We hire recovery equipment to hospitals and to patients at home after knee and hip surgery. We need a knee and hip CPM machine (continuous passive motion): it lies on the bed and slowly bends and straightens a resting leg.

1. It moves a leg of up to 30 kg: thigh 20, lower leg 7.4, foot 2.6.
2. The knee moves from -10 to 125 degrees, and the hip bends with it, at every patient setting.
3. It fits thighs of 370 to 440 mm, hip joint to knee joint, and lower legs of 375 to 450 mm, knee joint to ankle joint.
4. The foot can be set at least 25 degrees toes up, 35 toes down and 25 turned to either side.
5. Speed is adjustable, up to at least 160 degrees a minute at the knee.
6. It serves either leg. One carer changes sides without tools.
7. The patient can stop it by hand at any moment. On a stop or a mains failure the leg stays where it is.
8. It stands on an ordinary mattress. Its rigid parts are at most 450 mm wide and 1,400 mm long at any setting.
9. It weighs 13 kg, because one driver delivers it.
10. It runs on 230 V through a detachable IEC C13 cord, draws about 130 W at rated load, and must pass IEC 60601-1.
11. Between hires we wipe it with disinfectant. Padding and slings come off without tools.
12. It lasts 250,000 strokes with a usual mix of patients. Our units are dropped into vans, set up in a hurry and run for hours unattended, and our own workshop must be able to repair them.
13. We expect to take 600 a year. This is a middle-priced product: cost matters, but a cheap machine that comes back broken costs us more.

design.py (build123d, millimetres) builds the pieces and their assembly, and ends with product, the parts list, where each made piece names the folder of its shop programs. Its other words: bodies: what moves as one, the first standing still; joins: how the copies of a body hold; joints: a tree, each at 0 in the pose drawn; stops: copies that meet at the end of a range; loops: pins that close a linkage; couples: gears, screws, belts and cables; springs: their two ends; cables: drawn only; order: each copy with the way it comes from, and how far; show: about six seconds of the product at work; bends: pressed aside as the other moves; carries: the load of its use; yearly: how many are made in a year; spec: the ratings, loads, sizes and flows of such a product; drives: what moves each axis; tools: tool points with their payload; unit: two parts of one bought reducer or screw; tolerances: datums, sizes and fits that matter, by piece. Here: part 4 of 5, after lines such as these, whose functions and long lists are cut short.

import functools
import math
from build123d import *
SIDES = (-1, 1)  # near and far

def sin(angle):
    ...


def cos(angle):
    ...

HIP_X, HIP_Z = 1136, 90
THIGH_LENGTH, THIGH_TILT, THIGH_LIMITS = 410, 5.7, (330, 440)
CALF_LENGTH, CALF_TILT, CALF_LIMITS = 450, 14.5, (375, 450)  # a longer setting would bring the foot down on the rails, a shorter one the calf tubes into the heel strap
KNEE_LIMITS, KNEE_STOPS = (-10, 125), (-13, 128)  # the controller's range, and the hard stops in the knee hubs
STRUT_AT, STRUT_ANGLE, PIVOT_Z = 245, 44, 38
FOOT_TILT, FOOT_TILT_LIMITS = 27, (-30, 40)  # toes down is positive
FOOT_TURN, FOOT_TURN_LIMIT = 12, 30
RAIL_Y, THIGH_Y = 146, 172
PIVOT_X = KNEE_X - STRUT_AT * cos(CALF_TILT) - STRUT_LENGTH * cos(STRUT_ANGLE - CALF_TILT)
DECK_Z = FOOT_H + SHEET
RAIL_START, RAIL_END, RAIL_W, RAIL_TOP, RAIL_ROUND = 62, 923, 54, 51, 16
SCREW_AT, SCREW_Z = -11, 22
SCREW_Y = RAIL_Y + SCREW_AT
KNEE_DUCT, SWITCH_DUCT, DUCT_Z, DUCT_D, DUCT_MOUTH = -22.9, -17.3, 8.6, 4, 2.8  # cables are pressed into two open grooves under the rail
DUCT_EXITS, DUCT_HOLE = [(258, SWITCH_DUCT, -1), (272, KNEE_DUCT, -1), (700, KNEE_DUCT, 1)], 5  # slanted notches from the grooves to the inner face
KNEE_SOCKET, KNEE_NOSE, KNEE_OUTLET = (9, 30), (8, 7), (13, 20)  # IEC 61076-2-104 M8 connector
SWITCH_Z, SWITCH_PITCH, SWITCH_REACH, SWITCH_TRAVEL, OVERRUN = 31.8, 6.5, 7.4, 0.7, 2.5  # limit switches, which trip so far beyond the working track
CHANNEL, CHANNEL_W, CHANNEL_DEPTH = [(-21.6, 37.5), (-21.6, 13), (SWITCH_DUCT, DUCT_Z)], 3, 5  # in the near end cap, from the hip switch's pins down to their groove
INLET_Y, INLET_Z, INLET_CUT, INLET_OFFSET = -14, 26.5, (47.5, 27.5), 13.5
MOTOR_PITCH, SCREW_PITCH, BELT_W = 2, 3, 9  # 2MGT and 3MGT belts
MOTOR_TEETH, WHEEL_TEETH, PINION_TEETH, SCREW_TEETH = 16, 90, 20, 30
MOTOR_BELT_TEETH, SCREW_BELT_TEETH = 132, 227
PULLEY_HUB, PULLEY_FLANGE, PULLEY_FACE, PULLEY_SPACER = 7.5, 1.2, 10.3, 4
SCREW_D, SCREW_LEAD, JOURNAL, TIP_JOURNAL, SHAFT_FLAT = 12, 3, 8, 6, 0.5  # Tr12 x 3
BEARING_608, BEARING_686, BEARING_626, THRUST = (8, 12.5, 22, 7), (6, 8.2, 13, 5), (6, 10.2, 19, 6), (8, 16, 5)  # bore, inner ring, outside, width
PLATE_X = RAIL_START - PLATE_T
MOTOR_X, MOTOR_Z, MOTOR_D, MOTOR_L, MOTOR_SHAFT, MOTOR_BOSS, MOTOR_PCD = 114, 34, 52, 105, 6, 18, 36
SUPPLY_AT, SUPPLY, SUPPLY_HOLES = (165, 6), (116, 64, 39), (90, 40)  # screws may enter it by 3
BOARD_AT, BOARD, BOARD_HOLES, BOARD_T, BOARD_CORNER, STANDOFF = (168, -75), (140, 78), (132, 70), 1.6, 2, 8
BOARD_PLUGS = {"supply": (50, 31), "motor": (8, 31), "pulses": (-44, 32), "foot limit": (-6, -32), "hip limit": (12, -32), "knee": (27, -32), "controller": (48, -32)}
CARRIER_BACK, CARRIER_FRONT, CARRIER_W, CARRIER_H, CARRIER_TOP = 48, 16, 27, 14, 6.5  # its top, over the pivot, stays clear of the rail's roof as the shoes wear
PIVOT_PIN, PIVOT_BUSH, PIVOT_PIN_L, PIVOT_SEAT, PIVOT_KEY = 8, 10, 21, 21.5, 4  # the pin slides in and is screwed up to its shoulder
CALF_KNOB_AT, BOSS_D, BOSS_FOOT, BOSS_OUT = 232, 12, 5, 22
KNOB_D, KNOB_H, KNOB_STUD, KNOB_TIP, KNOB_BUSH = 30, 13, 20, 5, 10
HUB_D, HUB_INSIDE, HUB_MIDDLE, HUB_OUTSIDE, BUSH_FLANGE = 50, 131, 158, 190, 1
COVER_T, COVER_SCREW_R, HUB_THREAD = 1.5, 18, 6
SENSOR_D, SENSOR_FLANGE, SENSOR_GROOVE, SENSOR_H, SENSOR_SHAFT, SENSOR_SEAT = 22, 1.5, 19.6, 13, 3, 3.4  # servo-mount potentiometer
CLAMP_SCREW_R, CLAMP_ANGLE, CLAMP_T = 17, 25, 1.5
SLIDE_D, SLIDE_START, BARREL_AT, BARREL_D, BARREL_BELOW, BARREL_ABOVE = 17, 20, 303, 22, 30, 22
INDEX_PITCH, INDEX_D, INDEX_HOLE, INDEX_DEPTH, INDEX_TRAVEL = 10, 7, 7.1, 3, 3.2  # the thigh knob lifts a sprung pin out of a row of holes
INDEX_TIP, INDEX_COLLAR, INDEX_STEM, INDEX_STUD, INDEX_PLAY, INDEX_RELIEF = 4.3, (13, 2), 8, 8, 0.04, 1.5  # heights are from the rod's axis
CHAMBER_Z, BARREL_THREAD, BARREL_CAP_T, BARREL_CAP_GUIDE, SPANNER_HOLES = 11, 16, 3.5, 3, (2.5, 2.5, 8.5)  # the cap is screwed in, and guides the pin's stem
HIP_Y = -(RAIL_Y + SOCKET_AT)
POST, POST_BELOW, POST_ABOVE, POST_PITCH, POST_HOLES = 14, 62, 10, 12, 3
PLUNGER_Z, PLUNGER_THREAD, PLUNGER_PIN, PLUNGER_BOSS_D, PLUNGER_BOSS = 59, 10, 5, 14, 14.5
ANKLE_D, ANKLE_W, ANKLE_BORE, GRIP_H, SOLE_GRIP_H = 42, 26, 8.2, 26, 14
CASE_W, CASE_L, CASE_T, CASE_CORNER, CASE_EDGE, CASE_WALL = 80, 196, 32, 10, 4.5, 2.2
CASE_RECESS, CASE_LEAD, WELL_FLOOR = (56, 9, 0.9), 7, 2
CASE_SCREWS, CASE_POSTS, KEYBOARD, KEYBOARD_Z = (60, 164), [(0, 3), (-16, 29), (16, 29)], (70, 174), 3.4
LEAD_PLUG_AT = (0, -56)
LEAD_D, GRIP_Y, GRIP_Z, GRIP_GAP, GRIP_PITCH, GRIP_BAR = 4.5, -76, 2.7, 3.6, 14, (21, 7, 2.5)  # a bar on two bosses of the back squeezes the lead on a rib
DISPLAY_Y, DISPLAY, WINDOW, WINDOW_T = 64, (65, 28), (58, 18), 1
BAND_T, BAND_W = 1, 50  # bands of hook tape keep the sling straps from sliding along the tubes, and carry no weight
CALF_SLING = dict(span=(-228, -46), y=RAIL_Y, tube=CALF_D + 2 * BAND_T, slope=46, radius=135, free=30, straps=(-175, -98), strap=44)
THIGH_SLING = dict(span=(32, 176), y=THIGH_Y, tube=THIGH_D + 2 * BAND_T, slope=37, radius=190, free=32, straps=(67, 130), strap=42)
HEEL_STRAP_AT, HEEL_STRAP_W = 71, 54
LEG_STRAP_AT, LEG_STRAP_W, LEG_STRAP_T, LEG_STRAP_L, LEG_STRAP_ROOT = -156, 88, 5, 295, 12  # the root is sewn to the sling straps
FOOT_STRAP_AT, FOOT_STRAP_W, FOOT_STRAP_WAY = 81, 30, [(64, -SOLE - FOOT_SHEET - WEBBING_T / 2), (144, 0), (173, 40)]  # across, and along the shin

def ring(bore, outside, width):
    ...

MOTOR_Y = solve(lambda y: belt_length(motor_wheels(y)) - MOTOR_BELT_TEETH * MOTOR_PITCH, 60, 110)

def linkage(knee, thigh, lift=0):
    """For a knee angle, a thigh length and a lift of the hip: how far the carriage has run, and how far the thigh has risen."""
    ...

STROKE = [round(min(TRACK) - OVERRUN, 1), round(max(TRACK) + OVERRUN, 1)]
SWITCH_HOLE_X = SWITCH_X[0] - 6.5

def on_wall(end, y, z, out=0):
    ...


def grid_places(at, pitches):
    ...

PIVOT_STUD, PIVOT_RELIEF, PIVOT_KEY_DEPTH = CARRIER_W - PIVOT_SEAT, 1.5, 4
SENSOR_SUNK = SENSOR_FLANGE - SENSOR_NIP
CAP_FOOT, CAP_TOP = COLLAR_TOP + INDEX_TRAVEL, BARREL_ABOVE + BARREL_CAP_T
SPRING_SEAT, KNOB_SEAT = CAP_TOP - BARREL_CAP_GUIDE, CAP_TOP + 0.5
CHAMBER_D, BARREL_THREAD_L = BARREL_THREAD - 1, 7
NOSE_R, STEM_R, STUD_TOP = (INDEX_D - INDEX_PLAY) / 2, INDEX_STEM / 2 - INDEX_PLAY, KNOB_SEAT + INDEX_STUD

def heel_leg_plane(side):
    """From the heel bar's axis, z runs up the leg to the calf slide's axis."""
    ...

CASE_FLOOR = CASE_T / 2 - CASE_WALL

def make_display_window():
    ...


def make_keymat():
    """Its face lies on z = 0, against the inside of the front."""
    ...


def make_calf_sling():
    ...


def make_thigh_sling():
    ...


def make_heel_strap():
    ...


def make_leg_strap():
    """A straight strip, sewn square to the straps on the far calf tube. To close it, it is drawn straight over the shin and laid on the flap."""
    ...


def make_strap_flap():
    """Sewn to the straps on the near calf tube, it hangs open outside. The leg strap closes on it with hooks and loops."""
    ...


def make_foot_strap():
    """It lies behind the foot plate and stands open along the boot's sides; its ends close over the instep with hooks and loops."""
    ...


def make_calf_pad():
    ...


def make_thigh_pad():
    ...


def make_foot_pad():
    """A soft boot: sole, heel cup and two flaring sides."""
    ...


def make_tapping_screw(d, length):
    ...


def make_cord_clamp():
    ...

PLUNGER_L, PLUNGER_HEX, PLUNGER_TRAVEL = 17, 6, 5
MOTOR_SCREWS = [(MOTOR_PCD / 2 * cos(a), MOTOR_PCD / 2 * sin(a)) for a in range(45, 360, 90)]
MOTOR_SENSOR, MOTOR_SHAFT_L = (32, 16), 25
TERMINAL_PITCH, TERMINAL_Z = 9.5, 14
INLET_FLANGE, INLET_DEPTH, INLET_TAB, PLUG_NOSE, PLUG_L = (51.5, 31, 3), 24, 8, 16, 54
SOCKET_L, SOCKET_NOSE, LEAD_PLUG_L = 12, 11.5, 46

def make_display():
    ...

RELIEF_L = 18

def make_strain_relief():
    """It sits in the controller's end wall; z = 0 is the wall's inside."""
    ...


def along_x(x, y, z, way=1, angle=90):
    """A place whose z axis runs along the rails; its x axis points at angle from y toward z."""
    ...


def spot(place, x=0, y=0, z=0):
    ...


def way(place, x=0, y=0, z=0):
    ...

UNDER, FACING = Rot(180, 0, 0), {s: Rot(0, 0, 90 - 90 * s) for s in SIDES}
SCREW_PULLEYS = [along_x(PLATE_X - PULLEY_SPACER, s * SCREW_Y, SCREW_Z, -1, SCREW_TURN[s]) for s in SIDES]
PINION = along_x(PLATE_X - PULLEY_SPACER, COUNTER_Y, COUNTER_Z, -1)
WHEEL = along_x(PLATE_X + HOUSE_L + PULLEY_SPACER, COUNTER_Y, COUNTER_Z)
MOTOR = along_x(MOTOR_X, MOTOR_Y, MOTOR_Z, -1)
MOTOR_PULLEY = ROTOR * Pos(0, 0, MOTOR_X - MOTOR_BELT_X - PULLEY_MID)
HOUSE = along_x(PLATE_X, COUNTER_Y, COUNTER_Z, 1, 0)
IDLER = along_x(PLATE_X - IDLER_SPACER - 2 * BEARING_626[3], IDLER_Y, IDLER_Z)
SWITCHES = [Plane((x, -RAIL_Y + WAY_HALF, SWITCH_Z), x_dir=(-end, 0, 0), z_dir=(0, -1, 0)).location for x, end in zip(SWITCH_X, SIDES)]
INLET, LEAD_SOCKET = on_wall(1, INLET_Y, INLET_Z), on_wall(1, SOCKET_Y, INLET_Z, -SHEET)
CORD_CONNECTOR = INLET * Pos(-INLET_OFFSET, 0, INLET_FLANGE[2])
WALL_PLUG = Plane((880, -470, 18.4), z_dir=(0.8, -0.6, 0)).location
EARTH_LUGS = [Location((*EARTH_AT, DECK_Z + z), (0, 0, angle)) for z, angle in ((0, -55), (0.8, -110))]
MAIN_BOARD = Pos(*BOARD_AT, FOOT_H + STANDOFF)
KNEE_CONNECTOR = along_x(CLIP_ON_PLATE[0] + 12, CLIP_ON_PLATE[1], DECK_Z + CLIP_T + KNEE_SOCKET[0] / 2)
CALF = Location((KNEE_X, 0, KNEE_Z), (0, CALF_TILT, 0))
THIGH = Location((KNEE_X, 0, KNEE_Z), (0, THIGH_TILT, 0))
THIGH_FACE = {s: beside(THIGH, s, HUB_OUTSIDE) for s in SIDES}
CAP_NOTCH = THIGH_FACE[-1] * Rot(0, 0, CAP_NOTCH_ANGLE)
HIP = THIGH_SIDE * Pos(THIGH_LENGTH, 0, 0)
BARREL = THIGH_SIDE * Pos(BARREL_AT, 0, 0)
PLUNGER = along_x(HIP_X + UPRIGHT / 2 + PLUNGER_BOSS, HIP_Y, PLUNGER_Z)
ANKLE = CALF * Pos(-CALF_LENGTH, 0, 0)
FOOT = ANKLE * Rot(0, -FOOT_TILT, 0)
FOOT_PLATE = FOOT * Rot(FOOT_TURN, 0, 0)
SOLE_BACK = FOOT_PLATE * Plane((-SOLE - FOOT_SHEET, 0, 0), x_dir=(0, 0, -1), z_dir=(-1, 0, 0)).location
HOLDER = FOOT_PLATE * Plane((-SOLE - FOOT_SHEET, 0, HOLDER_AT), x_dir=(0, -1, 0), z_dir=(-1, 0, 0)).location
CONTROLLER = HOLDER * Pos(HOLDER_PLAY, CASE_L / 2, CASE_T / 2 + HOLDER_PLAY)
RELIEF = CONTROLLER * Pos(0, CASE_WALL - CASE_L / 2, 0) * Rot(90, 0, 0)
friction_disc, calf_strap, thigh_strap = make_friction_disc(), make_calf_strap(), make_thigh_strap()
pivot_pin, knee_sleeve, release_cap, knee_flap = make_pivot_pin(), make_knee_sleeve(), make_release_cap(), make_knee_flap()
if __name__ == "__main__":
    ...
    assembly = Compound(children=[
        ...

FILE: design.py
        CONTROLLER * Pos(0, DISPLAY_Y, KEYBOARD_Z + BOARD_T) * make_display(),  # Display-1
        CONTROLLER * Pos(0, DISPLAY_Y, CASE_T / 2 - WINDOW_T) * make_display_window(),  # Display window-1
        CONTROLLER * Pos(0, 0, CASE_FLOOR) * make_keymat(),  # Keymat-1
        RELIEF * make_strain_relief(),  # Strain relief-1
        CONTROLLER * Pos(0, GRIP_Y, -GRIP_Z) * make_cord_clamp(),  # Cord clamp-1
        *[CONTROLLER * Pos(s * GRIP_PITCH / 2, GRIP_Y, GRIP_BAR[2] - GRIP_Z) * make_tapping_screw(2.9, 9.5) for s in SIDES],  # Cord clamp screw
        *[CONTROLLER * Pos(x, y, KEYBOARD_Z - WELL_FLOOR) * UNDER * make_tapping_screw(2.9, 9.5) for x, y in grid_places((0, 0), CASE_SCREWS)],  # Controller screw

        *[frame * along_x(x - BAND_W / 2, s * sling["y"], 0) * ring(sling["tube"] - 2 * BAND_T, sling["tube"], BAND_W) for frame, sling in ((CALF, CALF_SLING), (THIGH, THIGH_SLING)) for s in SIDES for x in sling["straps"]],  # Hook band
        CALF * make_calf_sling(),  # Calf sling-1
        *[CALF * Pos(x, s * RAIL_Y, 0) * FACING[-s] * calf_strap for s in SIDES for x in CALF_SLING["straps"]],  # Calf strap
        CALF * make_calf_pad(),  # Calf pad-1
        CALF * Pos(LEG_STRAP_AT, 0, 0) * make_leg_strap(),  # Leg strap-1
        CALF * Pos(LEG_STRAP_AT, 0, 0) * make_strap_flap(),  # Strap flap-1
        *[CALF * Pos(0, s * (HUB_INSIDE - COVER_T - LEG_STRAP_T / 2), 0) * knee_flap for s in SIDES],  # Knee flap
        THIGH * make_thigh_sling(),  # Thigh sling-1
        *[THIGH * Pos(x, s * THIGH_Y, 0) * FACING[-s] * thigh_strap for s in SIDES for x in THIGH_SLING["straps"]],  # Thigh strap
        THIGH * make_thigh_pad(),  # Thigh pad-1
        ANKLE * Pos(HEEL_STRAP_AT, 0, 0) * make_heel_strap(),  # Heel strap-1
        FOOT_PLATE * make_foot_pad(),  # Foot pad-1
        FOOT_PLATE * Pos(0, 0, FOOT_STRAP_AT) * make_foot_strap(),  # Foot strap-1
    ])


# The product

def made(name, material, finish, **more):
    return {name: {"folder": name.lower().replace(" ", "_"), "material": material, "finish": finish, **more}}


def bought(names, what, **more):
    return {name: {"bought": what, **more} for name in names.split(", ")}


def thread(male, d, pitch, start, end):
    return {"male": male, "d": d, "pitch": pitch, "from": list(start), "to": list(end)}


def copies(name, *numbers):
    return [f"{name}-{n}" for n in numbers]


def pairs(first, second, how):
    return [[a, b, how] for a, b in zip(first, second if isinstance(second, list) else [second] * len(first))]


ALUMINIUM, SHEET_ALUMINIUM, STAINLESS, FREE_STAINLESS = "aluminium 6061-T6", "aluminium 5052-H32", "stainless steel 304", "stainless steel 303"
STEEL, HIP_STEEL, HARD_STAINLESS, BLACK_ANODISED = "structural steel S355", "structural steel S690", "stainless steel 420", "black anodised"
BEIGE, BLUE, BLACK, PALE_GREY = "#c2b88a plastic", "#7e92b0 fabric", "black plastic", "#b9bab6 paint"
TWO, THREE, FOUR = (1, 2), (1, 2, 3), (1, 2, 3, 4)
RAILS, END_CAPS, CARRIERS, HEEL_LEGS, CHEEKS = ([f"{side} {name}-1" for side in ("Near", "Far")] for name in ("rail", "end cap", "carrier", "heel leg", "holder cheek"))
BANDS = copies("Hook band", *range(1, 9))


def pulley(name, teeth, pitch, bore, grams):
    return bought(name, f"timing pulley {pitch}MGT, {teeth} teeth, for a 9 mm belt, bore {bore}", material="aluminium", finish="aluminium", grams=grams,
                  threads=[thread(False, 4, 0.7, (bore + 2, 0, PULLEY_HUB / 2), (bore / 2, 0, PULLEY_HUB / 2))])


LEAD_SCREW = "lead screw Tr12 x 3 x 911 with journals and square bronze nut"
DC_MOTOR = "brushed DC motor 24 V 90 W 4500 rpm, 0.19 N m at 4.8 A, 52 x 105, suppressed, with pulse sensor"
POTENTIOMETER = "servo-mount potentiometer 22 mm, 5 k, conductive plastic, linear to 0.25%, shaft cross-drilled and reamed 1.5 K7"
INDEX_PLUNGER = "index plunger M10x1, pin 5, travel 5, no rest position"
GX16 = "GX aviation connector, 16 mm panel socket, 5 pins, 125 V, 5 A"
COMPOSITE = dict(material="mild steel strip with sintered bronze and PTFE lining", finish="tin-plated steel")

PIECES = {
    **made("Housing cover", "ABS V0", BEIGE),
    **made("Chassis tray", SHEET_ALUMINIUM, "aluminium"),
    **made("Cross plate", SHEET_ALUMINIUM, "#8d9194 paint"),
    **made("Near rail", "aluminium 6063-T6", "aluminium"),
    **made("Far rail", "aluminium 6063-T6", "aluminium"),
    **made("Side strip", "TPE", BLACK),
    **made("Slot lip", "TPE", "#c9c8b8 plastic"),
    **made("Near end cap", ALUMINIUM, "aluminium"),
    **made("Far end cap", ALUMINIUM, "aluminium"),
    **made("Bearing plate", ALUMINIUM, "aluminium"),
    **made("Countershaft housing", ALUMINIUM, "aluminium"),
    **made("Countershaft", FREE_STAINLESS, "stainless steel"),
    **made("Motor bracket", SHEET_ALUMINIUM, "aluminium"),
    **made("Main board", "FR4", "green plastic"),
    **made("Near carrier", ALUMINIUM, "aluminium", threads=[thread(False, 6, 1, (0, PIVOT_SEAT - CARRIER_W / 2, 0), (0, CARRIER_W / 2, 0))]),
    **made("Far carrier", ALUMINIUM, "aluminium", threads=[thread(False, 6, 1, (0, CARRIER_W / 2 - PIVOT_SEAT, 0), (0, -CARRIER_W / 2, 0))]),
    **made("Pivot pin", HARD_STAINLESS, "stainless steel", threads=[thread(True, 6, 1, (0, 0, -PIVOT_RELIEF), (0, 0, -PIVOT_STUD))]),
    **made("Guide shoe", "acetal (POM)", "white plastic"),
    **made("Strut", STEEL, "chrome"),
    **made("Calf tube", STEEL, "chrome"),
    **made("Calf bow", STEEL, "chrome"),
    **made("Knob boss", STEEL, "chrome"),
    **made("Calf hub", ALUMINIUM, BLACK_ANODISED),
    **made("Thigh hub", ALUMINIUM, BLACK_ANODISED),
    **made("Knee sleeve", FREE_STAINLESS, "stainless steel"),
    **made("Knee axle", HARD_STAINLESS, "stainless steel"),
    **made("Knee cover", SHEET_ALUMINIUM, BLACK_ANODISED),
    **made("Sensor clamp", STAINLESS, "stainless steel"),
    **made("Sensor cap", "ABS", BLACK),
    **made("Thigh tube", STEEL, "chrome"),
    **made("Thigh bow", STEEL, "chrome"),
    **made("Bow plate", STEEL, "chrome"),
    **made("Thigh slide", STEEL, "chrome"),
    **made("Slide collar", STEEL, "chrome"),
    **made("Clamp barrel", STEEL, "chrome", threads=[thread(False, BARREL_THREAD, 1, (0, 0, BARREL_ABOVE), (0, 0, BARREL_ABOVE - BARREL_THREAD_L))]),
    **made("Barrel cap", FREE_STAINLESS, "stainless steel", threads=[thread(True, BARREL_THREAD, 1, (0, 0, BARREL_ABOVE - INDEX_RELIEF), (0, 0, CAP_FOOT))]),
    **made("Index pin", HARD_STAINLESS, "stainless steel", threads=[thread(True, 6, 1, (0, 0, KNOB_SEAT + INDEX_RELIEF), (0, 0, STUD_TOP))]),
    **made("Index spring", STAINLESS, "stainless steel"),
    **made("Thigh rod", STAINLESS, "stainless steel"),
    **made("Hip eye", STEEL, "black paint"),
    **made("Hip pin", HARD_STAINLESS, "stainless steel"),
    **made("Hip post", HIP_STEEL, "chrome"),
    **made("Hip bar", HIP_STEEL, "chrome"),
    **made("Hip bar tail", STEEL, "chrome"),
    **made("Hip upright", STEEL, "chrome"),
    **made("Plunger boss", STEEL, "chrome"),
    **made("Calf slide", STAINLESS, "stainless steel"),
    **made("Ankle hub", ALUMINIUM, BLACK_ANODISED),
    **made("Heel bar", STAINLESS, "stainless steel"),
    **made("Near heel leg", STAINLESS, "stainless steel"),
    **made("Far heel leg", STAINLESS, "stainless steel"),
    **made("Friction disc", "rubber NBR", "black rubber"),
    **made("Foot bracket", ALUMINIUM, PALE_GREY),
    **made("Foot plate", ALUMINIUM, PALE_GREY),
    **made("Near holder cheek", SHEET_ALUMINIUM, PALE_GREY),
    **made("Far holder cheek", SHEET_ALUMINIUM, PALE_GREY),
    **made("Controller front", "ABS", BEIGE),
    **made("Controller back", "ABS", BEIGE),
    **made("Controller board", "FR4", "green plastic"),
    **made("Display window", "acrylic", "clear"),
    **made("Keymat", "silicone", "#5b7fb5 rubber"),
    **made("Calf sling", "fabric", "#d9d6b8 fabric"),  # PVC-coated cloth
    **made("Thigh sling", "fabric", "#d9d6b8 fabric"),
    **made("Calf strap", "fabric", "#dcd9cc fabric"),
    **made("Thigh strap", "fabric", "#dcd9cc fabric"),
    **made("Heel strap", "fabric", "#dcd9cc fabric"),
    **made("Foot strap", "fabric", "#dcd9cc fabric"),
    **made("Leg strap", "fabric", BLUE),
    **made("Strap flap", "fabric", BLUE),
    **made("Knee flap", "fabric", BLUE),
    # The pads are cloth-faced foam with hot-pressed seams
    **made("Calf pad", "foam", BLUE),
    **made("Thigh pad", "foam", BLUE),
    **made("Foot pad", "foam", BLUE),

    # Medium thread lock on the shoe, set, motor, housing, sensor, hip and holder screws, the pivot pins, the barrel cap and the thigh knob; the ISO 10511 nuts lock themselves.
    **bought("End cap screw", "ISO7380 M4x16"),
    **bought("Shoe screw", "ISO7380 M4x14"),
    **bought("Floor screw, Motor screw", "ISO7380 M4x8"),
    **bought("Hip screw", "ISO7380 M5x10"),
    **bought("Cover screw", "ISO7380 M3x8"),
    **bought("Board screw, Sensor screw", "ISO7380 M3x6"),
    **bought("Knee cover screw", "ISO7380 M3x6", finish="stainless steel"),
    **bought("Sensor cap screw", "ISO7380 M3x25", finish="blackened steel"),
    **bought("Supply screw, Holder screw", "ISO7380 M3x5"),
    **bought("Plate screw", "ISO4762 M4x20"),
    **bought("Housing screw", "ISO4762 M4x12"),
    **bought("Idler bolt", "ISO4762 M6x45"),
    **bought("Set screw", "ISO4026 M4x5"),
    **bought("Switch screw", "TAPPING 2.2x8"),
    **bought("Controller screw, Cord clamp screw", "TAPPING 2.9x9.5"),
    **bought("Screw lock nut", "ISO7040 M8"),
    **bought("Idler nut", "ISO7040 M6"),
    **bought("Stud nut", "ISO10511 M4"),
    **bought("Idler washer", "ISO7089 M6"),
    **bought("Stud washer", "ISO7089 M4"),
    **bought("Hip washer", "large or penny washer ISO7093 M5, 15 x 1, zinc steel", material="steel", finish="zinc steel", grams=1.2),
    **bought("Hip disc", "large washer ISO7093 M10, 10.5 x 30 x 2.5, black nylon", material="PA6", finish=BLACK, grams=1.8),
    **bought("Clinch nut", "CLINCH M3"),
    **bought("Clinch stud", "STUD M4x12"),
    **bought("Sole stud", "STUD M8x20"),
    **bought("Standoff", "STANDOFF M3x8"),
    **bought("Knee stop pin", "hardened dowel pin 8 m6 x 24, steel, ISO 8734", material="hardened steel, 60 HRC", finish="ground steel", grams=9.5),
    **bought("Drive pin", "ISO2338 1.5x8"),
    **bought("Stop pin", "ISO2338 6x16"),
    **bought("Turn pin", "ISO2338 6x10"),
    **bought("Rubber foot, Motor rest", "FOOT 20x3"),
    **bought("Rail foot", "FOOT 20x5"),
    **bought("Hip foot", "FOOT 16x7"),
    **bought("Bearing outer ring, Bearing inner ring", "BEARING 608"),
    **bought("Tip bearing outer ring, Tip bearing inner ring", "BEARING 686"),
    **bought("Idler outer ring, Idler inner ring", "BEARING 626"),
    **bought("Thrust bearing seat, Thrust bearing runner", "thrust ball bearing F8-16M, 8 x 16 x 5", material="steel", finish="steel", grams=2),
    **bought("Pulley spacer", "steel spacer 8.2 x 12 x 4", material="steel", finish="zinc steel", grams=2),
    **bought("Idler spacer", "steel spacer 6.2 x 10 x 12", material="steel", finish="zinc steel", grams=5),
    **bought("Strut bush", "flanged composite bush 8 x 10 x 7.5, flange 15", grams=2.3, **COMPOSITE),
    **bought("Hip bush", "flanged composite bush 10 x 12 x 7, flange 18", grams=2.9, **COMPOSITE),
    **bought("Knee bush", "flanged composite bush 10 x 12 x 9, flange 18", grams=3.4, **COMPOSITE),
    **bought("Circlip", "shaft circlip DIN 471 10 x 1, groove 9.6 x 1.1", material="spring steel", finish="blackened steel", grams=0.4, flexible=True),
    **bought("Buffer block", "aluminium spacer block 8 x 10 x 49.6", material="aluminium", finish="aluminium", grams=10.7),
    **bought("Long buffer", "polyurethane buffer 8 x 10 x 16.5, 95 Shore A", material="TPU", finish="black rubber", grams=1.6),
    **bought("Short buffer", "polyurethane buffer 8 x 10 x 9, 95 Shore A", material="TPU", finish="black rubber", grams=0.8),
    **bought("Cable clip", "nylon P-clip 9 mm, 10 wide, M4, black", material="PA6", finish=BLACK, grams=0.8, flexible=True),
    **bought("Cord clamp", "nylon cord clamp bar 21 x 7 x 2.5, holes 14 apart", material="PA6", finish="white plastic", grams=0.4),
    **bought("Cable tie", "nylon cable tie 2.5 wide, drawn tight on a 3.2 cable and cut off", material="PA6", finish="white plastic", grams=0.3),
    **bought("Cable bush", "rubber cable bush for a 5 mm hole, bore 3.5", material="rubber", finish="black rubber", grams=0.1),
    **bought("Heel bar plug", "ribbed tube plug for 14 mm tube", material="TPE", finish=BLACK, grams=1),
    **bought("Hook band", "self-adhesive hook tape, 50 wide, 66 long", material="fabric", finish="#dcd9cc fabric", grams=1.2),
    **bought("Hip catch", "spring snap button for a 12.5 mm bore, with two locking pins and two release pins", material="stainless spring steel", finish="stainless steel", grams=7, flexible=True),
    **bought("Release cap", "round push-on cap 8 x 5 for a 5 mm pin, nickel-plated brass", material="brass", finish="nickel", grams=1.5),
    **bought("Thigh catch", "spring snap button 5 mm for 17 mm tube", material="stainless spring steel", finish="stainless steel", grams=2, flexible=True),
    **bought("Ankle bolt", "carriage bolt M8 x 50, DIN 603, stainless", material="stainless steel", finish="stainless steel", grams=27, threads=[thread(True, 8, 1.25, (0, 0, -28), (0, 0, -50))]),
    **bought("Clamp knob", "fluted knob 30 with stud M6 x 20", material="PA6", finish=BLACK, grams=14, threads=[thread(True, 6, 1, (0, 0, 0), (0, 0, -KNOB_STUD))]),
    **bought("Thigh knob", "fluted knob 30 with brass bush M6", material="PA6", finish=BLACK, grams=11, threads=[thread(False, 6, 1, (0, 0, 0), (0, 0, KNOB_BUSH))]),
    **bought("Clamp grip", "fluted grip knob 42 with brass bush M8", material="PA6", finish=BLACK, grams=34, threads=[thread(False, 8, 1.25, (0, 0, 0), (0, 0, GRIP_H - 4))]),
    **bought("Sole grip", "flat fluted grip knob 42 x 14 with through bush M8", material="PA6", finish=BLACK, grams=22, threads=[thread(False, 8, 1.25, (0, 0, 0), (0, 0, SOLE_GRIP_H))]),
    **bought("Plunger body", INDEX_PLUNGER, material="steel", finish="zinc steel", grams=10, threads=[thread(True, PLUNGER_THREAD, 1, (0, 0, 0), (0, 0, -PLUNGER_L))]),
    **bought("Plunger pin", INDEX_PLUNGER, material="steel", finish=BLACK, grams=10),
    **bought("Lead screw", LEAD_SCREW, material="steel", finish="steel", grams=650, threads=[thread(True, 8, 1.25, (0, 0, 0), (0, 0, 14))]),
    **bought("Lead nut", LEAD_SCREW, material="bronze", finish="bronze", grams=24),
    **pulley("Motor pulley", MOTOR_TEETH, MOTOR_PITCH, MOTOR_SHAFT, 6),
    **pulley("Pinion pulley", PINION_TEETH, SCREW_PITCH, JOURNAL, 12),
    **pulley("Screw pulley", SCREW_TEETH, SCREW_PITCH, JOURNAL, 24),
    **pulley("Wheel pulley", WHEEL_TEETH, MOTOR_PITCH, JOURNAL, 88),
    **bought("Motor belt", f"timing belt {MOTOR_BELT_TEETH * MOTOR_PITCH}-{MOTOR_PITCH}MGT-9", material="rubber", finish="black rubber", grams=4, flexible=True),
    **bought("Screw belt", f"timing belt {SCREW_BELT_TEETH * SCREW_PITCH}-{SCREW_PITCH}MGT-9", material="rubber", finish="black rubber", grams=15, flexible=True),
    **bought("Motor", DC_MOTOR, material="steel", finish="zinc steel", grams=850, threads=[thread(False, 4, 0.7, (x, y, 0), (x, y, -8)) for x, y in MOTOR_SCREWS]),
    **bought("Motor shaft", DC_MOTOR, material="steel", finish="steel", grams=12),
    **bought("Power supply", "enclosed medical power supply, 230 V to 24 V 6.3 A, 150 W, 116 x 64 x 39", material="aluminium", finish="aluminium", grams=320,
             threads=[thread(False, 3, 0.5, (x, y, 0), (x, y, 4)) for x, y in grid_places((0, 0), SUPPLY_HOLES)]),
    **bought("Mains inlet", "IEC 60320 C14 inlet with two-pole switch and fuses 5 x 20 T1.6A, snap-in, 250 V", material="PA6", finish=BLACK, grams=24),
    **bought("Cord connector", "mains cord 3 x 0.75, 250 V: IEC 60320 C13 connector", material="PVC", finish=BLACK, grams=28),
    **bought("Wall plug", "mains cord 3 x 0.75, 250 V: CEE 7/7 plug", material="PVC", finish=BLACK, grams=45),
    **bought("Lead socket", GX16, material="zinc", finish="nickel", grams=12, threads=[thread(True, 16, 1, (0, 0, 0), (0, 0, SOCKET_NOSE))]),
    **bought("Socket nut", "thin nut M16x1", material="brass", finish="nickel", grams=1.4, threads=[thread(False, 16, 1, (0, 0, 0), (0, 0, 2))]),
    **bought("Lead plug", "GX16 cable plug with clamp and boot, 5 contacts, 5 A", material="zinc", finish="nickel", grams=24, threads=[thread(False, 16, 1, (0, 0, 4.5), (0, 0, SOCKET_NOSE))]),
    **bought("Knee socket", "M8 cable connector, straight, 3 pins, 30 V 3 A, moulded on its lead", material="TPU", finish=BLACK, grams=5, threads=[thread(True, 8, 1, (0, 0, 0), (0, 0, KNEE_NOSE[1]))]),
    **bought("Knee plug", "M8 cable connector, angled, 3 contacts, 30 V 3 A, moulded on its coiled lead", material="TPU", finish=BLACK, grams=6, threads=[thread(False, 8, 1, (0, 0, 1), (0, 0, KNEE_NOSE[1]))]),
    **bought("Earth terminal", "crimp ring lug for an M4 stud, 1.5 mm2", material="copper", finish="tin", grams=0.6),
    **bought("Limit switch", "subminiature long-stroke microswitch 12.8 x 6.5 x 5.8, trips at 0.7 of 2.1 mm, 30 V 2 A", material="PBT", finish=BLACK, grams=0.5),

    **bought("Knee sensor", POTENTIOMETER, material="aluminium", finish="aluminium", grams=14),
    **bought("Sensor shaft", POTENTIOMETER, material="stainless steel", finish="stainless steel", grams=1),
    **bought("Display", "LCD module, 2 x 16 characters, 5 V, 65 x 28, with backlight", material="glass", finish="#8fa08a plastic", grams=18),
    **bought("Strain relief", "cable strain relief sleeve for a 4.5 mm lead", material="rubber", finish="#c2b88a rubber", grams=1),
}


def carriage(k):
    return [CARRIERS[k - 1], f"Lead nut-{k}", f"Pivot pin-{k}", *copies("Guide shoe", 2 * k - 1, 2 * k), *copies("Shoe screw", *range(4 * k - 3, 4 * k + 1))]


def spindle(k):
    return [f"{name}-{k}" for name in ("Lead screw", "Bearing inner ring", "Tip bearing inner ring", "Thrust bearing runner", "Pulley spacer", "Screw pulley", "Screw lock nut", "Set screw")]


def both(*names):
    return [copy for name in names for copy in copies(name, *TWO)]


def one(*names):
    return [f"{name}-1" for name in names]


BODIES = {
    "base": ["Chassis tray-1"],
    "near carriage": carriage(1),
    "far carriage": carriage(2),
    "near screw": spindle(1),
    "far screw": spindle(2),
    "countershaft": [*one("Countershaft", "Pinion pulley", "Wheel pulley"), *[f"{name}-{k}" for name in ("Bearing inner ring", "Pulley spacer", "Set screw") for k in (3, 4)]],
    "rotor": ["Motor shaft-1", "Motor pulley-1", "Set screw-5"],
    "outer idler": ["Idler outer ring-1"],
    "inner idler": ["Idler outer ring-2"],
    "plunger": ["Plunger pin-1"],
    "hip post": one("Hip post", "Hip disc", "Hip pin", "Hip washer", "Hip screw"),
    "thigh knob": one("Index pin", "Thigh knob"),
    "thigh rod": [*one("Thigh rod", "Hip eye"), *both("Hip bush")],
    "thigh": [*both("Thigh hub", "Knee sleeve", "Knee stop pin", "Thigh tube", "Sensor screw", "Sensor cap screw"), *copies("Knee bush", *FOUR), *copies("Thigh strap", *FOUR), *BANDS[4:], "Knee cover-3", *copies("Knee cover screw", 5, 6),
              *one("Thigh bow", "Bow plate", "Thigh slide", "Thigh catch", "Slide collar", "Clamp barrel", "Barrel cap", "Index spring", "Knee sensor", "Sensor clamp", "Cable tie", "Sensor cap", "Thigh sling", "Thigh pad")],
    "calf": [*both("Strut", "Strut bush", "Calf tube", "Knob boss", "Clamp knob", "Calf hub", "Knee axle", "Circlip", "Knee cover", "Knee flap"), *copies("Knee cover screw", *FOUR), *copies("Calf strap", *FOUR), *BANDS[:4],
             *one("Calf bow", "Sensor shaft", "Drive pin", "Calf sling", "Calf pad", "Leg strap", "Strap flap")],
    "calf slides": [*both("Calf slide", "Ankle hub", "Heel bar plug", "Friction disc", "Stop pin"), *HEEL_LEGS, *one("Heel bar", "Heel strap")],
    "foot bracket": ["Foot bracket-1", *both("Ankle bolt", "Clamp grip")],
    "foot plate": ["Friction disc-3", *CHEEKS, *both("Turn pin", "Cord clamp screw"), *copies("Holder screw", *FOUR), *copies("Controller screw", *FOUR),
                   *one("Foot plate", "Sole stud", "Sole grip", "Foot pad", "Foot strap", "Controller front", "Controller back", "Controller board", "Display", "Display window", "Keymat", "Strain relief", "Cord clamp")],
}

JOINS = [
    *pairs(copies("Side strip", *FOUR), sorted(RAILS * 2, reverse=True), "press"),
    *pairs(copies("Slot lip", *FOUR), sorted(RAILS * 2, reverse=True), "press"),
    *pairs([*copies("Clinch nut", *FOUR), *copies("Clinch stud", *THREE), *copies("Standoff", *FOUR)], "Chassis tray-1", "press"),
    ["Clinch stud-4", "Cross plate-1", "press"], ["Motor rest-1", "Chassis tray-1", "glue"],
    *pairs(copies("Rubber foot", *range(1, 7)), ["Chassis tray-1"] * 4 + ["Cross plate-1"] * 2, "glue"),
    *pairs(both("Buffer block", "Long buffer", "Short buffer", "Rail foot"), ["Bearing plate-1"] * 2 + both("Buffer block") + END_CAPS + RAILS, "glue"),
    ["Cable bush-1", "Near rail-1", "press"], ["Cable clip-1", "Knee socket-1", "clamp"],
    ["Hip foot-1", "Hip bar-1", "glue"],
    *pairs(copies("Bearing outer ring", *FOUR), ["Bearing plate-1"] * 2 + ["Countershaft housing-1"] * 2, "press"),
    *pairs(both("Tip bearing outer ring"), END_CAPS, "press"),
    *pairs(copies("Bearing inner ring", 3, 4), "Countershaft-1", "press"),
    ["Mains inlet-1", "Chassis tray-1", "snap"], ["Cord connector-1", "Mains inlet-1", "press"],  # the cord is only plugged in
    *pairs(both("Strut bush"), both("Strut"), "press"),
    *pairs(both("Strut", "Knob boss") + ["Calf bow-1"] * 2, both("Calf tube") * 3, "weld"),
    *pairs(both("Calf tube", "Thigh tube", "Calf slide"), both("Calf hub", "Thigh hub", "Ankle hub"), "glue"),
    *pairs(both("Knee axle", "Knee sleeve") * 2, both("Calf hub", "Thigh hub", "Calf tube", "Thigh tube"), "press"),
    *pairs(both("Knee stop pin"), both("Thigh hub"), "press"),
    *pairs(both("Circlip"), both("Knee axle"), "snap"),
    ["Drive pin-1", "Sensor shaft-1", "press"],
    *pairs(copies("Knee bush", *FOUR), sorted(both("Knee sleeve") * 2), "press"),
    *pairs([*both("Thigh tube"), "Bow plate-1"], "Thigh bow-1", "weld"),
    *pairs(one("Clamp barrel", "Slide collar"), "Thigh slide-1", "weld"),
    ["Thigh catch-1", "Thigh slide-1", "snap"], ["Thigh catch-1", "Thigh tube-1", "snap"],
    *pairs(both("Hip bush"), "Hip eye-1", "press"), ["Thigh rod-1", "Hip eye-1", "weld"], ["Hip pin-1", "Hip post-1", "press"],
    *pairs(one("Hip bar", "Plunger boss"), "Hip upright-1", "weld"), ["Hip bar tail-1", "Hip bar-1", "weld"], *pairs(both("Release cap"), "Hip catch-1", "press"),
    ["Hip catch-1", "Hip bar-1", "snap"], ["Hip catch-1", "Near rail-1", "snap"],  # both catches let go, so that hip support and thigh slide can change sides
    *pairs(HEEL_LEGS * 2, both("Calf slide") + ["Heel bar-1"] * 2, "weld"),
    *pairs(both("Heel bar plug"), "Heel bar-1", "press"),
    *pairs([*both("Stop pin", "Turn pin"), "Sole stud-1"], both("Ankle hub") + ["Foot plate-1"] * 3, "press"),
    ["Friction disc-3", "Foot plate-1", "glue"],
    *[[half, cheek, "rests"] for half in one("Controller front", "Controller back") for cheek in CHEEKS],  # parked in its pocket; the patient takes it out
    ["Display-1", "Controller board-1", "solder"], ["Display window-1", "Controller front-1", "glue"],
    *pairs(copies("Calf strap", *FOUR), "Calf sling-1", "sew"),
    *pairs(copies("Thigh strap", *FOUR), "Thigh sling-1", "sew"),
    *pairs(BANDS, sorted(both("Calf tube") * 2) + sorted(both("Thigh tube") * 2), "glue"),
    # No knots: each sling strap is a loop that closes on itself with hook and loop tape, and the heel strap hangs by its stitched loops
    *pairs(copies("Calf strap", *FOUR) + copies("Thigh strap", *FOUR), BANDS, "tie"),
    *pairs(both("Calf slide"), "Heel strap-1", "tie"),
    ["Leg strap-1", "Calf strap-3", "sew"], ["Leg strap-1", "Calf strap-4", "sew"], ["Strap flap-1", "Calf strap-1", "sew"], ["Strap flap-1", "Calf strap-2", "sew"],  # the leg strap's free end closes on the flap with hook tape
    # Self-adhesive hook tape: the pads come off for cleaning
    *pairs(one("Calf pad", "Thigh pad", "Foot pad", "Foot strap") + both("Knee flap"), one("Calf sling", "Thigh sling", "Foot plate", "Foot plate") + both("Knee cover"), "glue"),
]

X, Y, Z = [1, 0, 0], [0, 1, 0], [0, 0, 1]
AS_SET = {"thigh length": 0, "hip height": 0}  # both are locked while the machine runs
SHORTEST, LONGEST = ({**AS_SET, "thigh length": length - THIGH_LENGTH} for length in THIGH_LIMITS)
KNEE_NOW = THIGH_TILT - CALF_TILT
SWING = [linkage(knee, THIGH_LENGTH)[1] for knee in KNEE_LIMITS]


def joint(name, kind, on, moves, at, axis, **more):
    return {"name": name, "type": kind, "on": on, "moves": moves, "at": list(at), "axis": axis, **more}


JOINTS = [
    # The calf knobs and the three grips stand tight; they are slackened to set the next three joints
    joint("foot turn", "hinge", "foot bracket", "foot plate", spot(SOLE_BACK), way(FOOT, 1), range=[s * FOOT_TURN_LIMIT - FOOT_TURN for s in SIDES], holds_by=["Friction disc-3", "Foot bracket-1"]),
    joint("foot tilt", "hinge", "calf slides", "foot bracket", spot(ANKLE), [0, -1, 0], range=[tilt - FOOT_TILT for tilt in FOOT_TILT_LIMITS], holds_by=["Friction disc-1", "Foot bracket-1"]),
    joint("calf length", "slide", "calf", "calf slides", spot(CALF, -CALF_KNOB_AT), way(CALF, -1), range=[length - CALF_LENGTH for length in CALF_LIMITS], holds_by=["Clamp knob-1", "Calf slide-1"]),
    # The carriages' range is the whole track, from switch to switch. At most settings the knee sensor ends the stroke sooner, and behind it the pins in the knee hubs.
    joint("carriage", "slide", "base", "near carriage", (PIVOT_X, -RAIL_Y, PIVOT_Z), X, range=STROKE, after=LONGEST),
    joint("far carriage", "slide", "base", "far carriage", (PIVOT_X, RAIL_Y, PIVOT_Z), X, range=STROKE, after=LONGEST),
    joint("near screw", "hinge", "base", "near screw", (PLATE_X, -SCREW_Y, SCREW_Z), X),
    joint("far screw", "hinge", "base", "far screw", (PLATE_X, SCREW_Y, SCREW_Z), X),
    joint("countershaft", "hinge", "base", "countershaft", spot(HOUSE), X),
    joint("rotor", "hinge", "base", "rotor", spot(MOTOR), X),
    joint("outer idler", "hinge", "base", "outer idler", spot(IDLER), X),
    joint("inner idler", "hinge", "base", "inner idler", spot(IDLER, z=BEARING_626[3]), X),
    joint("plunger", "slide", "base", "plunger", spot(PLUNGER), X, range=[0, PLUNGER_TRAVEL], holds_by=one("Plunger pin", "Plunger body")),
    # Hip height and thigh length slide freely once unlocked, but hold only in their holes, 12 and 10 apart, where the pins spring in
    joint("hip height", "slide", "base", "hip post", (HIP_X, HIP_Y, HIP_Z), Z, range=[0, (POST_HOLES - 1) * POST_PITCH], after={"plunger": PLUNGER_TRAVEL, "thigh length": 0, "carriage": 100}, holds_by=one("Plunger pin", "Hip post"), comes_out=True),
    joint("hip", "hinge", "hip post", "thigh rod", spot(HIP), Y, range=[round(a, 1) for a in SWING], after=AS_SET),
    joint("thigh length", "slide", "thigh rod", "thigh", spot(BARREL), way(THIGH, -1), range=[length - THIGH_LENGTH for length in THIGH_LIMITS],
          after={"thigh knob": INDEX_TRAVEL, "carriage": 300, "hip height": 0}, holds_by=one("Index pin", "Thigh rod"), comes_out=True),
    joint("thigh knob", "slide", "thigh", "thigh knob", spot(BARREL), way(THIGH, z=1), range=[0, INDEX_TRAVEL]),
    joint("knee", "hinge", "thigh", "calf", spot(CALF), [0, -1, 0], range=[round(knee - KNEE_NOW, 1) for knee in KNEE_STOPS], after=SHORTEST),
]
RANGES = {j["name"]: j.get("range") for j in JOINTS}
STOPS = {"knee": (["Knee stop pin-1"] * 2, "Calf hub-1"), "thigh knob": (one("Clamp barrel", "Barrel cap"), "Index pin-1"), "calf length": (["Clamp knob-1"] * 2, "Calf slide-1"),
         "foot tilt": (["Stop pin-1"] * 2, "Foot bracket-1"), "foot turn": (["Turn pin-2", "Turn pin-1"], "Foot bracket-1")}


def put(what, source=None, travel=None, **more):
    return {"put": [what] if isinstance(what, str) else what, **({"from": source, "travel": travel} if source else {}), **more}


def group(name, steps, source, travel):
    return [{"group": name, "steps": steps}, put(f"@{name}", source, travel)]


def back(direction):
    return [-c for c in direction]


def bearing(name, k):
    return [f"{name} outer ring-{k}", f"{name} inner ring-{k}"]


OUT = {1: back(Y), 2: Y}
CALF_X, CALF_UP, THIGH_X, THIGH_UP, SHIN, FACE = way(CALF, 1), way(CALF, z=1), way(THIGH, 1), way(THIGH, z=1), way(FOOT, 1), way(CONTROLLER, z=1)
WALL_OUT = {end: way(on_wall(end, 0, 0), z=1) for end in SIDES}


def track_steps(k):
    spindle_steps = [put([f"Lead screw-{k}", f"Lead nut-{k}"]), put(CARRIERS[k - 1], Z, 25),
                     put(f"Guide shoe-{2 * k - 1}", back(X), 190), put(copies("Shoe screw", 4 * k - 3, 4 * k - 2), back(X), 190),
                     put(f"Guide shoe-{2 * k}", X, 700), put(copies("Shoe screw", 4 * k - 1, 4 * k), X, 700),
                     put([f"Thrust bearing seat-{k}", f"Thrust bearing runner-{k}"], back(X), 60)]
    switches = [put("Limit switch-1", back(X), 80), put("Limit switch-2", X, 30), put([*copies("Switch screw", *FOUR), "Cable bush-1"], Y, 15)] if k == 1 else []
    return [put(RAILS[k - 1]), *group(f"spindle {k}", spindle_steps, back(X), 880), *switches,
            *group(f"end cap {k}", [put(END_CAPS[k - 1]), put(bearing("Tip bearing", k), back(X), 10), put(f"Short buffer-{k}", back(X), 10)], X, 30),
            put(copies("End cap screw", *range(3 * k - 2, 3 * k + 1)), X, 25),
            put(copies("Slot lip", 2 * k - 1, 2 * k), Z, 15), put(f"Side strip-{2 * k - 1}", back(Y), 15), put(f"Side strip-{2 * k}", Y, 15)]


def set_screw_step(k, pulley_place):
    return put(f"Set screw-{k}", way(pulley_place, 1), 35)


# No press force goes through a bearing's balls. The first bearing is pressed onto the bare shaft by its inner ring, and the two into the housing by its outer ring.
# The second is pressed by a sleeve that bears on both its rings, while a stepped anvil backs the shaft's end and the housing's flange.
COUNTER_STEPS = [put("Countershaft housing-1"), *group("shaft with bearing", [put("Countershaft-1"), put(bearing("Bearing", 4), X, 40)], X, 60), put(bearing("Bearing", 3), back(X), 40)]
BASE_STEPS = [
    put("Bearing plate-1"), put(bearing("Bearing", 1), back(X), 15), put(bearing("Bearing", 2), back(X), 15), put(both("Buffer block"), X, 10), put(both("Long buffer"), X, 10),
    *group("near track", track_steps(1), X, 70), *group("far track", track_steps(2), X, 70), put(copies("Plate screw", *range(1, 7)), back(X), 60),
    *group("countershaft", COUNTER_STEPS, X, 60),
    put(copies("Housing screw", *THREE), X, 50),
    put(copies("Pulley spacer", *THREE), back(X), 45), put("Pulley spacer-4", X, 35),
    put([*both("Screw pulley"), "Pinion pulley-1"], back(X), 45), put("Wheel pulley-1", X, 35), put(both("Screw lock nut"), back(X), 20),
    *[set_screw_step(k, place) for k, place in zip(FOUR, (*SCREW_PULLEYS, PINION, WHEEL))],
    *group("idler", [put("Idler bolt-1"), put(bearing("Idler", 1), X, 50), put(bearing("Idler", 2), X, 50), put("Idler spacer-1", X, 50)], back(X), 60),
    put("Idler washer-1", X, 15), put("Idler nut-1", X, 15), put("Screw belt-1", in_place="wound"),
    *group("tray", [put("Chassis tray-1"), put(copies("Clinch nut", 1, 2), back(WALL_OUT[-1]), 10), put(copies("Clinch nut", 3, 4), back(WALL_OUT[1]), 10),
                    put([*copies("Clinch stud", *THREE), *copies("Standoff", *FOUR)], back(Z), 20),
                    put("Mains inlet-1", WALL_OUT[1], 40), put("Lead socket-1", back(WALL_OUT[1]), 20), put("Socket nut-1", WALL_OUT[1], 20), put("Motor rest-1", Z, 10)], back(Z), 60),
    *group("cross plate", [put("Cross plate-1"), put("Clinch stud-4", back(Z), 20)], back(Z), 15),
    *group("knee socket", [put("Knee socket-1"), put("Cable clip-1", X, 30)], Z, 60), put("Stud washer-4", Z, 60), put("Stud nut-4", Z, 60),
    put(copies("Floor screw", *range(1, 9)), back(Z), 15), put([*copies("Rubber foot", *range(1, 7)), *both("Rail foot")], back(Z), 10),
    *group("motor", [put(["Motor-1", "Motor shaft-1"]), put("Motor bracket-1", back(X), 35), put(copies("Motor screw", *FOUR), back(X), 40),
                     put("Motor pulley-1", back(X), 35), set_screw_step(5, MOTOR_PULLEY)], Z, 90),
    put("Earth terminal-1", Z, 60), put("Earth terminal-2", Z, 60), put(both("Stud washer"), path=[[0, 0, 8.5], [-22, 0, 0], [0, 0, 80]]), put(both("Stud nut"), path=[[0, 0, 8], [-22, 0, 0], [0, 0, 80]]),
    put("Stud washer-3", Z, 60), put("Stud nut-3", Z, 60), put("Motor belt-1", in_place="wound"),
    put(["Power supply-1", "Main board-1"], Z, 90), put(copies("Supply screw", *FOUR), back(Z), 15), put(copies("Board screw", *FOUR), Z, 80),
]
# Each welded group is reamed, tapped and plated or polished before its bushes, plugs, catches and hubs go on.
# The knee hubs are bonded in a fixture that holds both on one axis, and each is then reamed with its tube
CALF_STEPS = [
    put("Calf bow-1"), put(both("Calf tube"), CALF_X, 90), put(both("Strut"), [-cos(STRUT_ANGLE - CALF_TILT), 0, -sin(STRUT_ANGLE - CALF_TILT)], 40),
    *[put(f"Knob boss-{k}", OUT[k], 15) for k in TWO], *[put(f"Strut bush-{k}", back(OUT[k]), 15) for k in TWO], put(both("Calf hub"), CALF_X, 55),
]
THIGH_STEPS = [
    put("Thigh bow-1"), put(both("Thigh tube"), back(THIGH_X), 30), put("Bow plate-1", THIGH_UP, 20), put(both("Thigh hub"), back(THIGH_X), 55),
    *[put(f"Knee sleeve-{k}", OUT[k], 40) for k in TWO], *[put(f"Knee bush-{2 * k - 1}", back(OUT[k]), 15) for k in TWO], *[put(f"Knee bush-{2 * k}", OUT[k], 20) for k in TWO],
]
FRAME_STEPS = [
    *CALF_STEPS, *group("thigh frame", THIGH_STEPS, THIGH_X, 60),
    *[step for k in TWO for step in (put(f"Knee axle-{k}", back(OUT[k]), 60), put(f"Circlip-{k}", OUT[k], 12), put(f"Knee stop pin-{k}", OUT[k], 45),
                                     put(f"Knee cover-{k}", back(OUT[k]), 10), put(copies("Knee cover screw", 2 * k - 1, 2 * k), back(OUT[k]), 12))],
    put("Knee cover-3", Y, 10), put(copies("Knee cover screw", 5, 6), Y, 12),
    *group("knee sensor", [put(["Knee sensor-1", "Sensor shaft-1"]), put("Drive pin-1", CALF_X, 20)], back(Y), 20),
    put("Sensor clamp-1", way(THIGH_FACE[-1] * Rot(0, 0, CLAMP_ANGLE), y=-1), 40), put(both("Sensor screw"), back(Y), 20),
    put("Cable tie-1", in_place="tied"), put("Sensor cap-1", back(Y), 25), put(both("Sensor cap screw"), back(Y), 30),
]
SUPPORT_STEPS = [put("Hip bar-1"), put("Hip bar tail-1", back(X), 10), put("Hip upright-1", Z, 25), put("Plunger boss-1", X, 15), put("Hip foot-1", back(Z), 10), put("Hip catch-1", back(X), 290), *[put(f"Release cap-{k}", OUT[k], 10) for k in TWO]]
HIP_STEPS = [
    *group("thigh slide", [put("Thigh slide-1"), put("Slide collar-1", THIGH_X, 120), put("Clamp barrel-1", THIGH_X, 30), put("Thigh catch-1", back(THIGH_X), 50)], THIGH_X, 200),
    *group("hip hinge", [put("Hip eye-1"), put("Thigh rod-1", back(THIGH_X), 15), *[put(f"Hip bush-{k}", OUT[k], 15) for k in TWO],
                         *group("hip post", [put("Hip post-1"), put("Hip disc-1", Y, 10), put("Hip pin-1", Y, 40)], Y, 25), put("Hip washer-1", back(Y), 10), put("Hip screw-1", back(Y), 20)], THIGH_X, 270),
    *[put(part, THIGH_UP, 25) for part in one("Index pin", "Index spring", "Barrel cap", "Thigh knob")],
]
SOLE_STEPS = [put("Foot plate-1"), put("Sole stud-1", SHIN, 30), put([*both("Turn pin"), *CHEEKS], back(SHIN), 15), put(copies("Holder screw", *FOUR), back(SHIN), 45), put("Friction disc-3", back(SHIN), 30)]
CRADLE_STEPS = [
    put("Heel bar-1"), *[put(HEEL_LEGS[k - 1], way(ANKLE * heel_leg_plane(s).location, z=1), 20) for k, s in zip(TWO, SIDES)], put(both("Calf slide"), back(CALF_X), 320),
    *[put(f"Heel bar plug-{k}", OUT[k], 15) for k in TWO], put(both("Ankle hub"), back(CALF_X), 45), *[put(f"Friction disc-{k}", back(OUT[k]), 10) for k in TWO], put("Foot bracket-1", back(SHIN), 55),
    *[step for k in TWO for step in (put(f"Stop pin-{k}", back(OUT[k]), 20), put(f"Ankle bolt-{k}", back(OUT[k]), 60), put(f"Clamp grip-{k}", OUT[k], 25))],
    *group("foot plate", SOLE_STEPS, SHIN, 30), put("Sole grip-1", back(SHIN), 25),
]
CONTROLLER_STEPS = [
    put("Controller front-1"), put("Display window-1", FACE, 10), put(["Keymat-1", "Strain relief-1"], back(FACE), 25),
    *group("controller board", [put("Controller board-1"), put("Display-1", FACE, 10)], back(FACE), 25),
    *group("controller back", [put("Controller back-1"), put("Cord clamp-1", FACE, 15), put(both("Cord clamp screw"), FACE, 20)], back(FACE), 20), put(copies("Controller screw", *FOUR), back(FACE), 30),
]
ORDER = [
    *BASE_STEPS, *group("hip support", SUPPORT_STEPS, X, 225), *group("leg frame", FRAME_STEPS + HIP_STEPS, Z, 120),
    *[put(f"Pivot pin-{k}", OUT[k], 50) for k in TWO], put(["Plunger body-1", "Plunger pin-1"], X, 30), put("Knee plug-1", X, 15),
    put("Housing cover-1", Z, 100), put(copies("Cover screw", 1, 2), WALL_OUT[-1], 15), put(copies("Cover screw", 3, 4), WALL_OUT[1], 15),
    *group("foot cradle", CRADLE_STEPS, back(CALF_X), 130), *[put(f"Clamp knob-{k}", OUT[k], 25) for k in TWO],
    put(BANDS, in_place="wound"), put([*copies("Calf strap", *FOUR), *copies("Thigh strap", *FOUR), "Heel strap-1"], in_place="wound"),
    put("Calf sling-1", CALF_UP, 100), put("Thigh sling-1", THIGH_UP, 100), put("Calf pad-1", CALF_UP, 120), put("Thigh pad-1", THIGH_UP, 120),
    *[put(f"Knee flap-{k}", back(OUT[k]), 30) for k in TWO],
    put("Leg strap-1", in_place="tied"), put("Strap flap-1", back(Y), 40), put("Foot pad-1", way(FOOT_PLATE, cos(60), 0, sin(60)), 330), put("Foot strap-1", back(SHIN), 110),
    *group("controller", CONTROLLER_STEPS, way(HOLDER, y=1), 150), put(["Cord connector-1", "Lead plug-1"], WALL_OUT[1], 25), put("Wall plug-1", Z, 30),
]


def run(body, *points):
    return [[body, list(point)] for point in points]


def coil(body, guide, radius, pitch, across):
    """The turns of a coiled lead round a guide line."""
    line = Edge.make_spline([Vector(*point) for point in guide])
    count, points = 4 * round(line.length / pitch), []
    for k in range(count + 1):
        ahead = line % (k / count)
        side = ahead.cross(Vector(*across)).normalized()
        out = side * cos(90 * k) + ahead.cross(side) * sin(90 * k)
        points.append([body, [round(c, 1) for c in line @ (k / count) + out * radius], [round(c, 2) for c in (ahead.cross(out) + ahead * (pitch / radius / math.tau)).normalized()]])
    return points


def cable(d, finish, *runs):
    return {"d": d, "finish": finish, "through": [point for points in runs for point in points]}


def from_board(name, pole=0):
    x, y = BOARD_PLUGS[name]
    return [["base", spot(MAIN_BOARD, x + pole, y, BOARD_T), Z], ["base", spot(MAIN_BOARD, x + pole, y, 18), Z]]


def to_board(name, pole=0):
    return [[body, point, back(Z)] for body, point, _ in from_board(name, pole)[::-1]]


def terminal(k):
    """From the hip end onto the supply's terminal k: L, N, earth, minus, plus."""
    x, y = SUPPLY_AT[0] + SUPPLY[0] / 2 - 5, SUPPLY_AT[1] + (2 - k) * TERMINAL_PITCH
    return [["base", [x + 11, y, DECK_Z + TERMINAL_Z + 4], back(X)], ["base", [x, y, DECK_Z + TERMINAL_Z + 0.9], back(X)]]


def from_terminal(k):
    return [[body, point, X] for body, point, _ in terminal(k)[::-1]]


def inlet_tab(x):
    return [["base", spot(INLET, x, 0, -INLET_DEPTH - INLET_TAB), back(X)]]


def duct(start, notch, lift=0):
    """Along a groove under the near rail toward the foot, and out through a notch."""
    (end, at, _), z = DUCT_EXITS[notch], DUCT_Z + lift
    y, out = -RAIL_Y - at, at + RAIL_W / 2 + 2
    return [["base", [start, y, z], back(X)], ["base", [end + 4, y, z], back(X)], ["base", [end - out, y + out, z], [-0.7, 0.7, 0]]]


EARTH_ENDS = [[["base", spot(lug, 24, 0, 4), way(lug, -1)], ["base", spot(lug, 17, 0, 2.2), way(lug, -1)]] for lug in EARTH_LUGS]
PAIR = ("white rubber", "grey rubber")
RAIL_INSIDE, MOTOR_BACK = -RAIL_Y + RAIL_W / 2, MOTOR_X + MOTOR_L

# Electrics
#   230 V, 0.7 A: wall plug, cord, fused inlet with its two-pole switch, brown and blue wires, supply. Earth goes to a stud on the tray and on to the supply.
#   24 V, 6.3 A: supply, red and black wires, main board J1, fuse and reverse diode.
#   5 V, 0.2 A: regulator on the main board, for both microcontrollers, the guard logic, the display, the knee sensor and the pulse sensor.
#   Motor, 24 V, 4.8 A, 6 A peak: a DRV8701 and four MOSFETs, through the stop relay, J2, two wires of 0.75 mm2. The screws lock themselves at rest.
#     When the relay drops, its rest contact puts 1 ohm across the motor, which stops the carriages within the limit switches' overtravel.
#     The knee sensor sets the bridge's current limit without software: 6 A at full extension, where the linkage needs it, 2.8 A at 50 degrees, 1.8 A from 70 on.
#     Under that limit the controller measures the current, and reverses the stroke when the leg resists or the cradle meets something.
#   Pulse sensor: J3, three cores. Limit switches, normally closed: J4 and J5, two wires each; those of the hip switch lie in a sleeve, in the end cap's channel and in their groove.
#   Knee sensor: three cores through the black coil, the M8 connector on the cross plate and the rail's groove to J6, an analogue input and four comparators.
#     A limit switch, or a knee angle past -11.5 or 126.5 degrees, blocks that direction of the bridge and drops the relay, without software; both angles are trimmed on the machine.
#     A broken core puts the signal out of range, which holds the relay off until it is mended.
#   Controller: J7, panel socket, beige coil with 5 V, ground, data, the run line and the start line. The stop key is normally closed and feeds the run line from 5 V,
#     through a transistor that needs the lead's ground. Without that feed a latch is held clear and the relay drops; so it does for the watchdog and the bridge's fault output.
#     Only the start key sets the latch again.
CABLES = [
    cable(6.5, "black rubber", [["base", spot(CORD_CONNECTOR, z=PLUG_L), WALL_OUT[1]]],
          run("base", (362, -38, 52), (380, -70, 70), (410, -108, 76), (465, -145, 72), (517, -172, 60), (558, -198, 26), (610, -234, 3.5), (684, -275, 3.5), (739, -326, 3.5), (784, -389, 3.5), (832, -430, 6)),
          [["base", spot(WALL_PLUG), way(WALL_PLUG, z=1)]]),
    cable(LEAD_D, "#c9c2a2 rubber", [["base", spot(LEAD_SOCKET, z=LEAD_PLUG_L), WALL_OUT[1]]], run("base", (356, -60, 18)),
          coil("base", [(385, -56, 13), (440, -30, 13), (464, 12, 13), (425, 50, 18), (360, 56, 38), (312, 48, 66)], 9.5, 6.5, Z), run("base", (270, 40, 84)),
          run("foot plate", spot(FOOT_PLATE, -90, 38, -95), spot(FOOT_PLATE, -124, 32, -25), spot(FOOT_PLATE, -122, 18, 35)),
          [["foot plate", spot(RELIEF, z=RELIEF_L), way(RELIEF, z=-1)], ["foot plate", spot(RELIEF, z=-2), way(RELIEF, z=-1)]],
          [["foot plate", spot(CONTROLLER, 0, y, z), way(CONTROLLER, y=1)] for y, z in ((GRIP_Y - 3, -GRIP_Z - GRIP_GAP / 2), (GRIP_Y + 3, -GRIP_Z - GRIP_GAP / 2), (LEAD_PLUG_AT[1] - 7, -8))],
          [["foot plate", spot(CONTROLLER, *LEAD_PLUG_AT, KEYBOARD_Z), FACE]]),
    cable(3.2, "black rubber", [["thigh", spot(CAP_NOTCH, 0, -SENSOR_D / 2 - 3, SENSOR_H - 4 - SENSOR_SUNK), way(CAP_NOTCH, 0, -0.6, -0.8)], ["thigh", spot(CAP_NOTCH, 0, -19.3, 2.7), way(CAP_NOTCH, y=-1)], ["thigh", spot(CAP_NOTCH, 0, -29, 2.4), way(CAP_NOTCH, y=-1)]],
          coil("thigh", [(731, -193, 90), (726, -192, 62), (735, -194, 38), (755, -196, 34), (767, -190, 54), (772, -172, 74), (780, -148, 78), (791, -124, 70), (799, -104, 56)], 5, 5, (1, 2, 0.3)),
          run("base", (803, -84, 46)), [["base", spot(KNEE_CONNECTOR, KNEE_OUTLET[1], 0, KNEE_OUTLET[0]), back(Z)]]),
    cable(3.2, "black rubber", [["base", spot(KNEE_CONNECTOR, z=-KNEE_SOCKET[1]), back(X)]], run("base", (740, -80, 8)), [["base", [DUCT_EXITS[2][0] + 6, 6 - RAIL_Y - KNEE_DUCT, DUCT_Z], [-0.7, -0.7, 0]]],
          duct(DUCT_EXITS[2][0] - 4, 1), run("base", (254, -104, 20), (226, -101, 46)), to_board("knee")),
    *[cable(1.1, colour, [["base", spot(SWITCHES[1], -4, 5.08 * s, 2.9), [0.7, 0, -0.7]], *[["base", [RAIL_END + 3.4 + 0.6 * k, -RAIL_Y - CHANNEL[1][0], z], back(Z)] for z in (SWITCH_Z + 5.08 * k - 6, CHANNEL[1][1] + 3)]],
            duct(RAIL_END - 1, 0, -0.6 * k), run("base", (242 - k, -111, 24), (210 - k, -112, 44)), to_board("hip limit", -1.25 * k))
      for s, colour in zip(SIDES, PAIR) for k in [round(way(SWITCHES[1], y=s)[2])]],
    *[cable(1.1, colour, [["base", spot(SWITCHES[0], -4.5, 5.08 * s, 2.9), back(X)], ["base", [SWITCH_HOLE_X, RAIL_INSIDE - 3, SWITCH_Z + 0.6 * s], Y], ["base", [SWITCH_HOLE_X, RAIL_INSIDE + 2, SWITCH_Z + 0.6 * s], Y]],
            run("base", (124, -110, 36 + s), (146, -106, 40 + s)), to_board("foot limit", 1.25 * s)) for s, colour in zip(SIDES, PAIR)],

    cable(4, "grey rubber", [["base", spot(LEAD_SOCKET, z=-SOCKET_L), back(X)]], run("base", (252, -70, 34), (228, -98, 40)), to_board("controller")),
    cable(1.9, "brown rubber", inlet_tab(18), terminal(0)),
    cable(1.9, "blue rubber", inlet_tab(10), terminal(1)),
    cable(1.9, "#9db92c rubber", inlet_tab(-INLET_OFFSET), run("base", (243, -22, 16), (262, -3, 10)), EARTH_ENDS[0]),
    cable(1.9, "#9db92c rubber", from_terminal(2), run("base", (238, 3, 16)), EARTH_ENDS[1]),
    cable(1.9, "black rubber", from_terminal(3), run("base", (238, -14, 35), (225, -37, 41)), to_board("supply", 2)),
    cable(1.9, "red rubber", from_terminal(4), run("base", (234, -22, 32), (220, -38, 39)), to_board("supply", -2)),
    *[cable(1.9, colour, from_board("motor", 2 * s), run("base", (179 + 2 * s, -30, 49), (196 + 2 * s, 24, 50), (MOTOR_BACK + 16 + 2 * s, 52, 42)), [["base", [MOTOR_BACK, MOTOR_Y - 20, MOTOR_Z - 5 * s], back(X)]])
      for s, colour in zip(SIDES, ("red rubber", "black rubber"))],
    cable(3, "grey rubber", from_board("pulses"), run("base", (128, -29, 51), (170, 20, 54), (MOTOR_BACK + 9, 44, 53), (MOTOR_BACK + 32, 70, 38)), [["base", [MOTOR_BACK + MOTOR_SENSOR[1], MOTOR_Y, MOTOR_Z], back(X)]]),
]

product = {
    "name": "ARTROMOT-K4 knee and hip CPM machine",
    "yearly": 600,
    "pieces": PIECES,
    "bodies": BODIES,
    "joins": JOINS,
    "joints": JOINTS,
    "stops": [{"joint": name, "at": end, "between": [pin, other]} for name, (pins, other) in STOPS.items() for end, pin in zip(RANGES[name], pins)],
    "loops": [{"between": ["calf", f"{name} carriage"], "at": [PIVOT_X, s * RAIL_Y, PIVOT_Z], "axis": Y} for name, s in zip(("near", "far"), SIDES)],
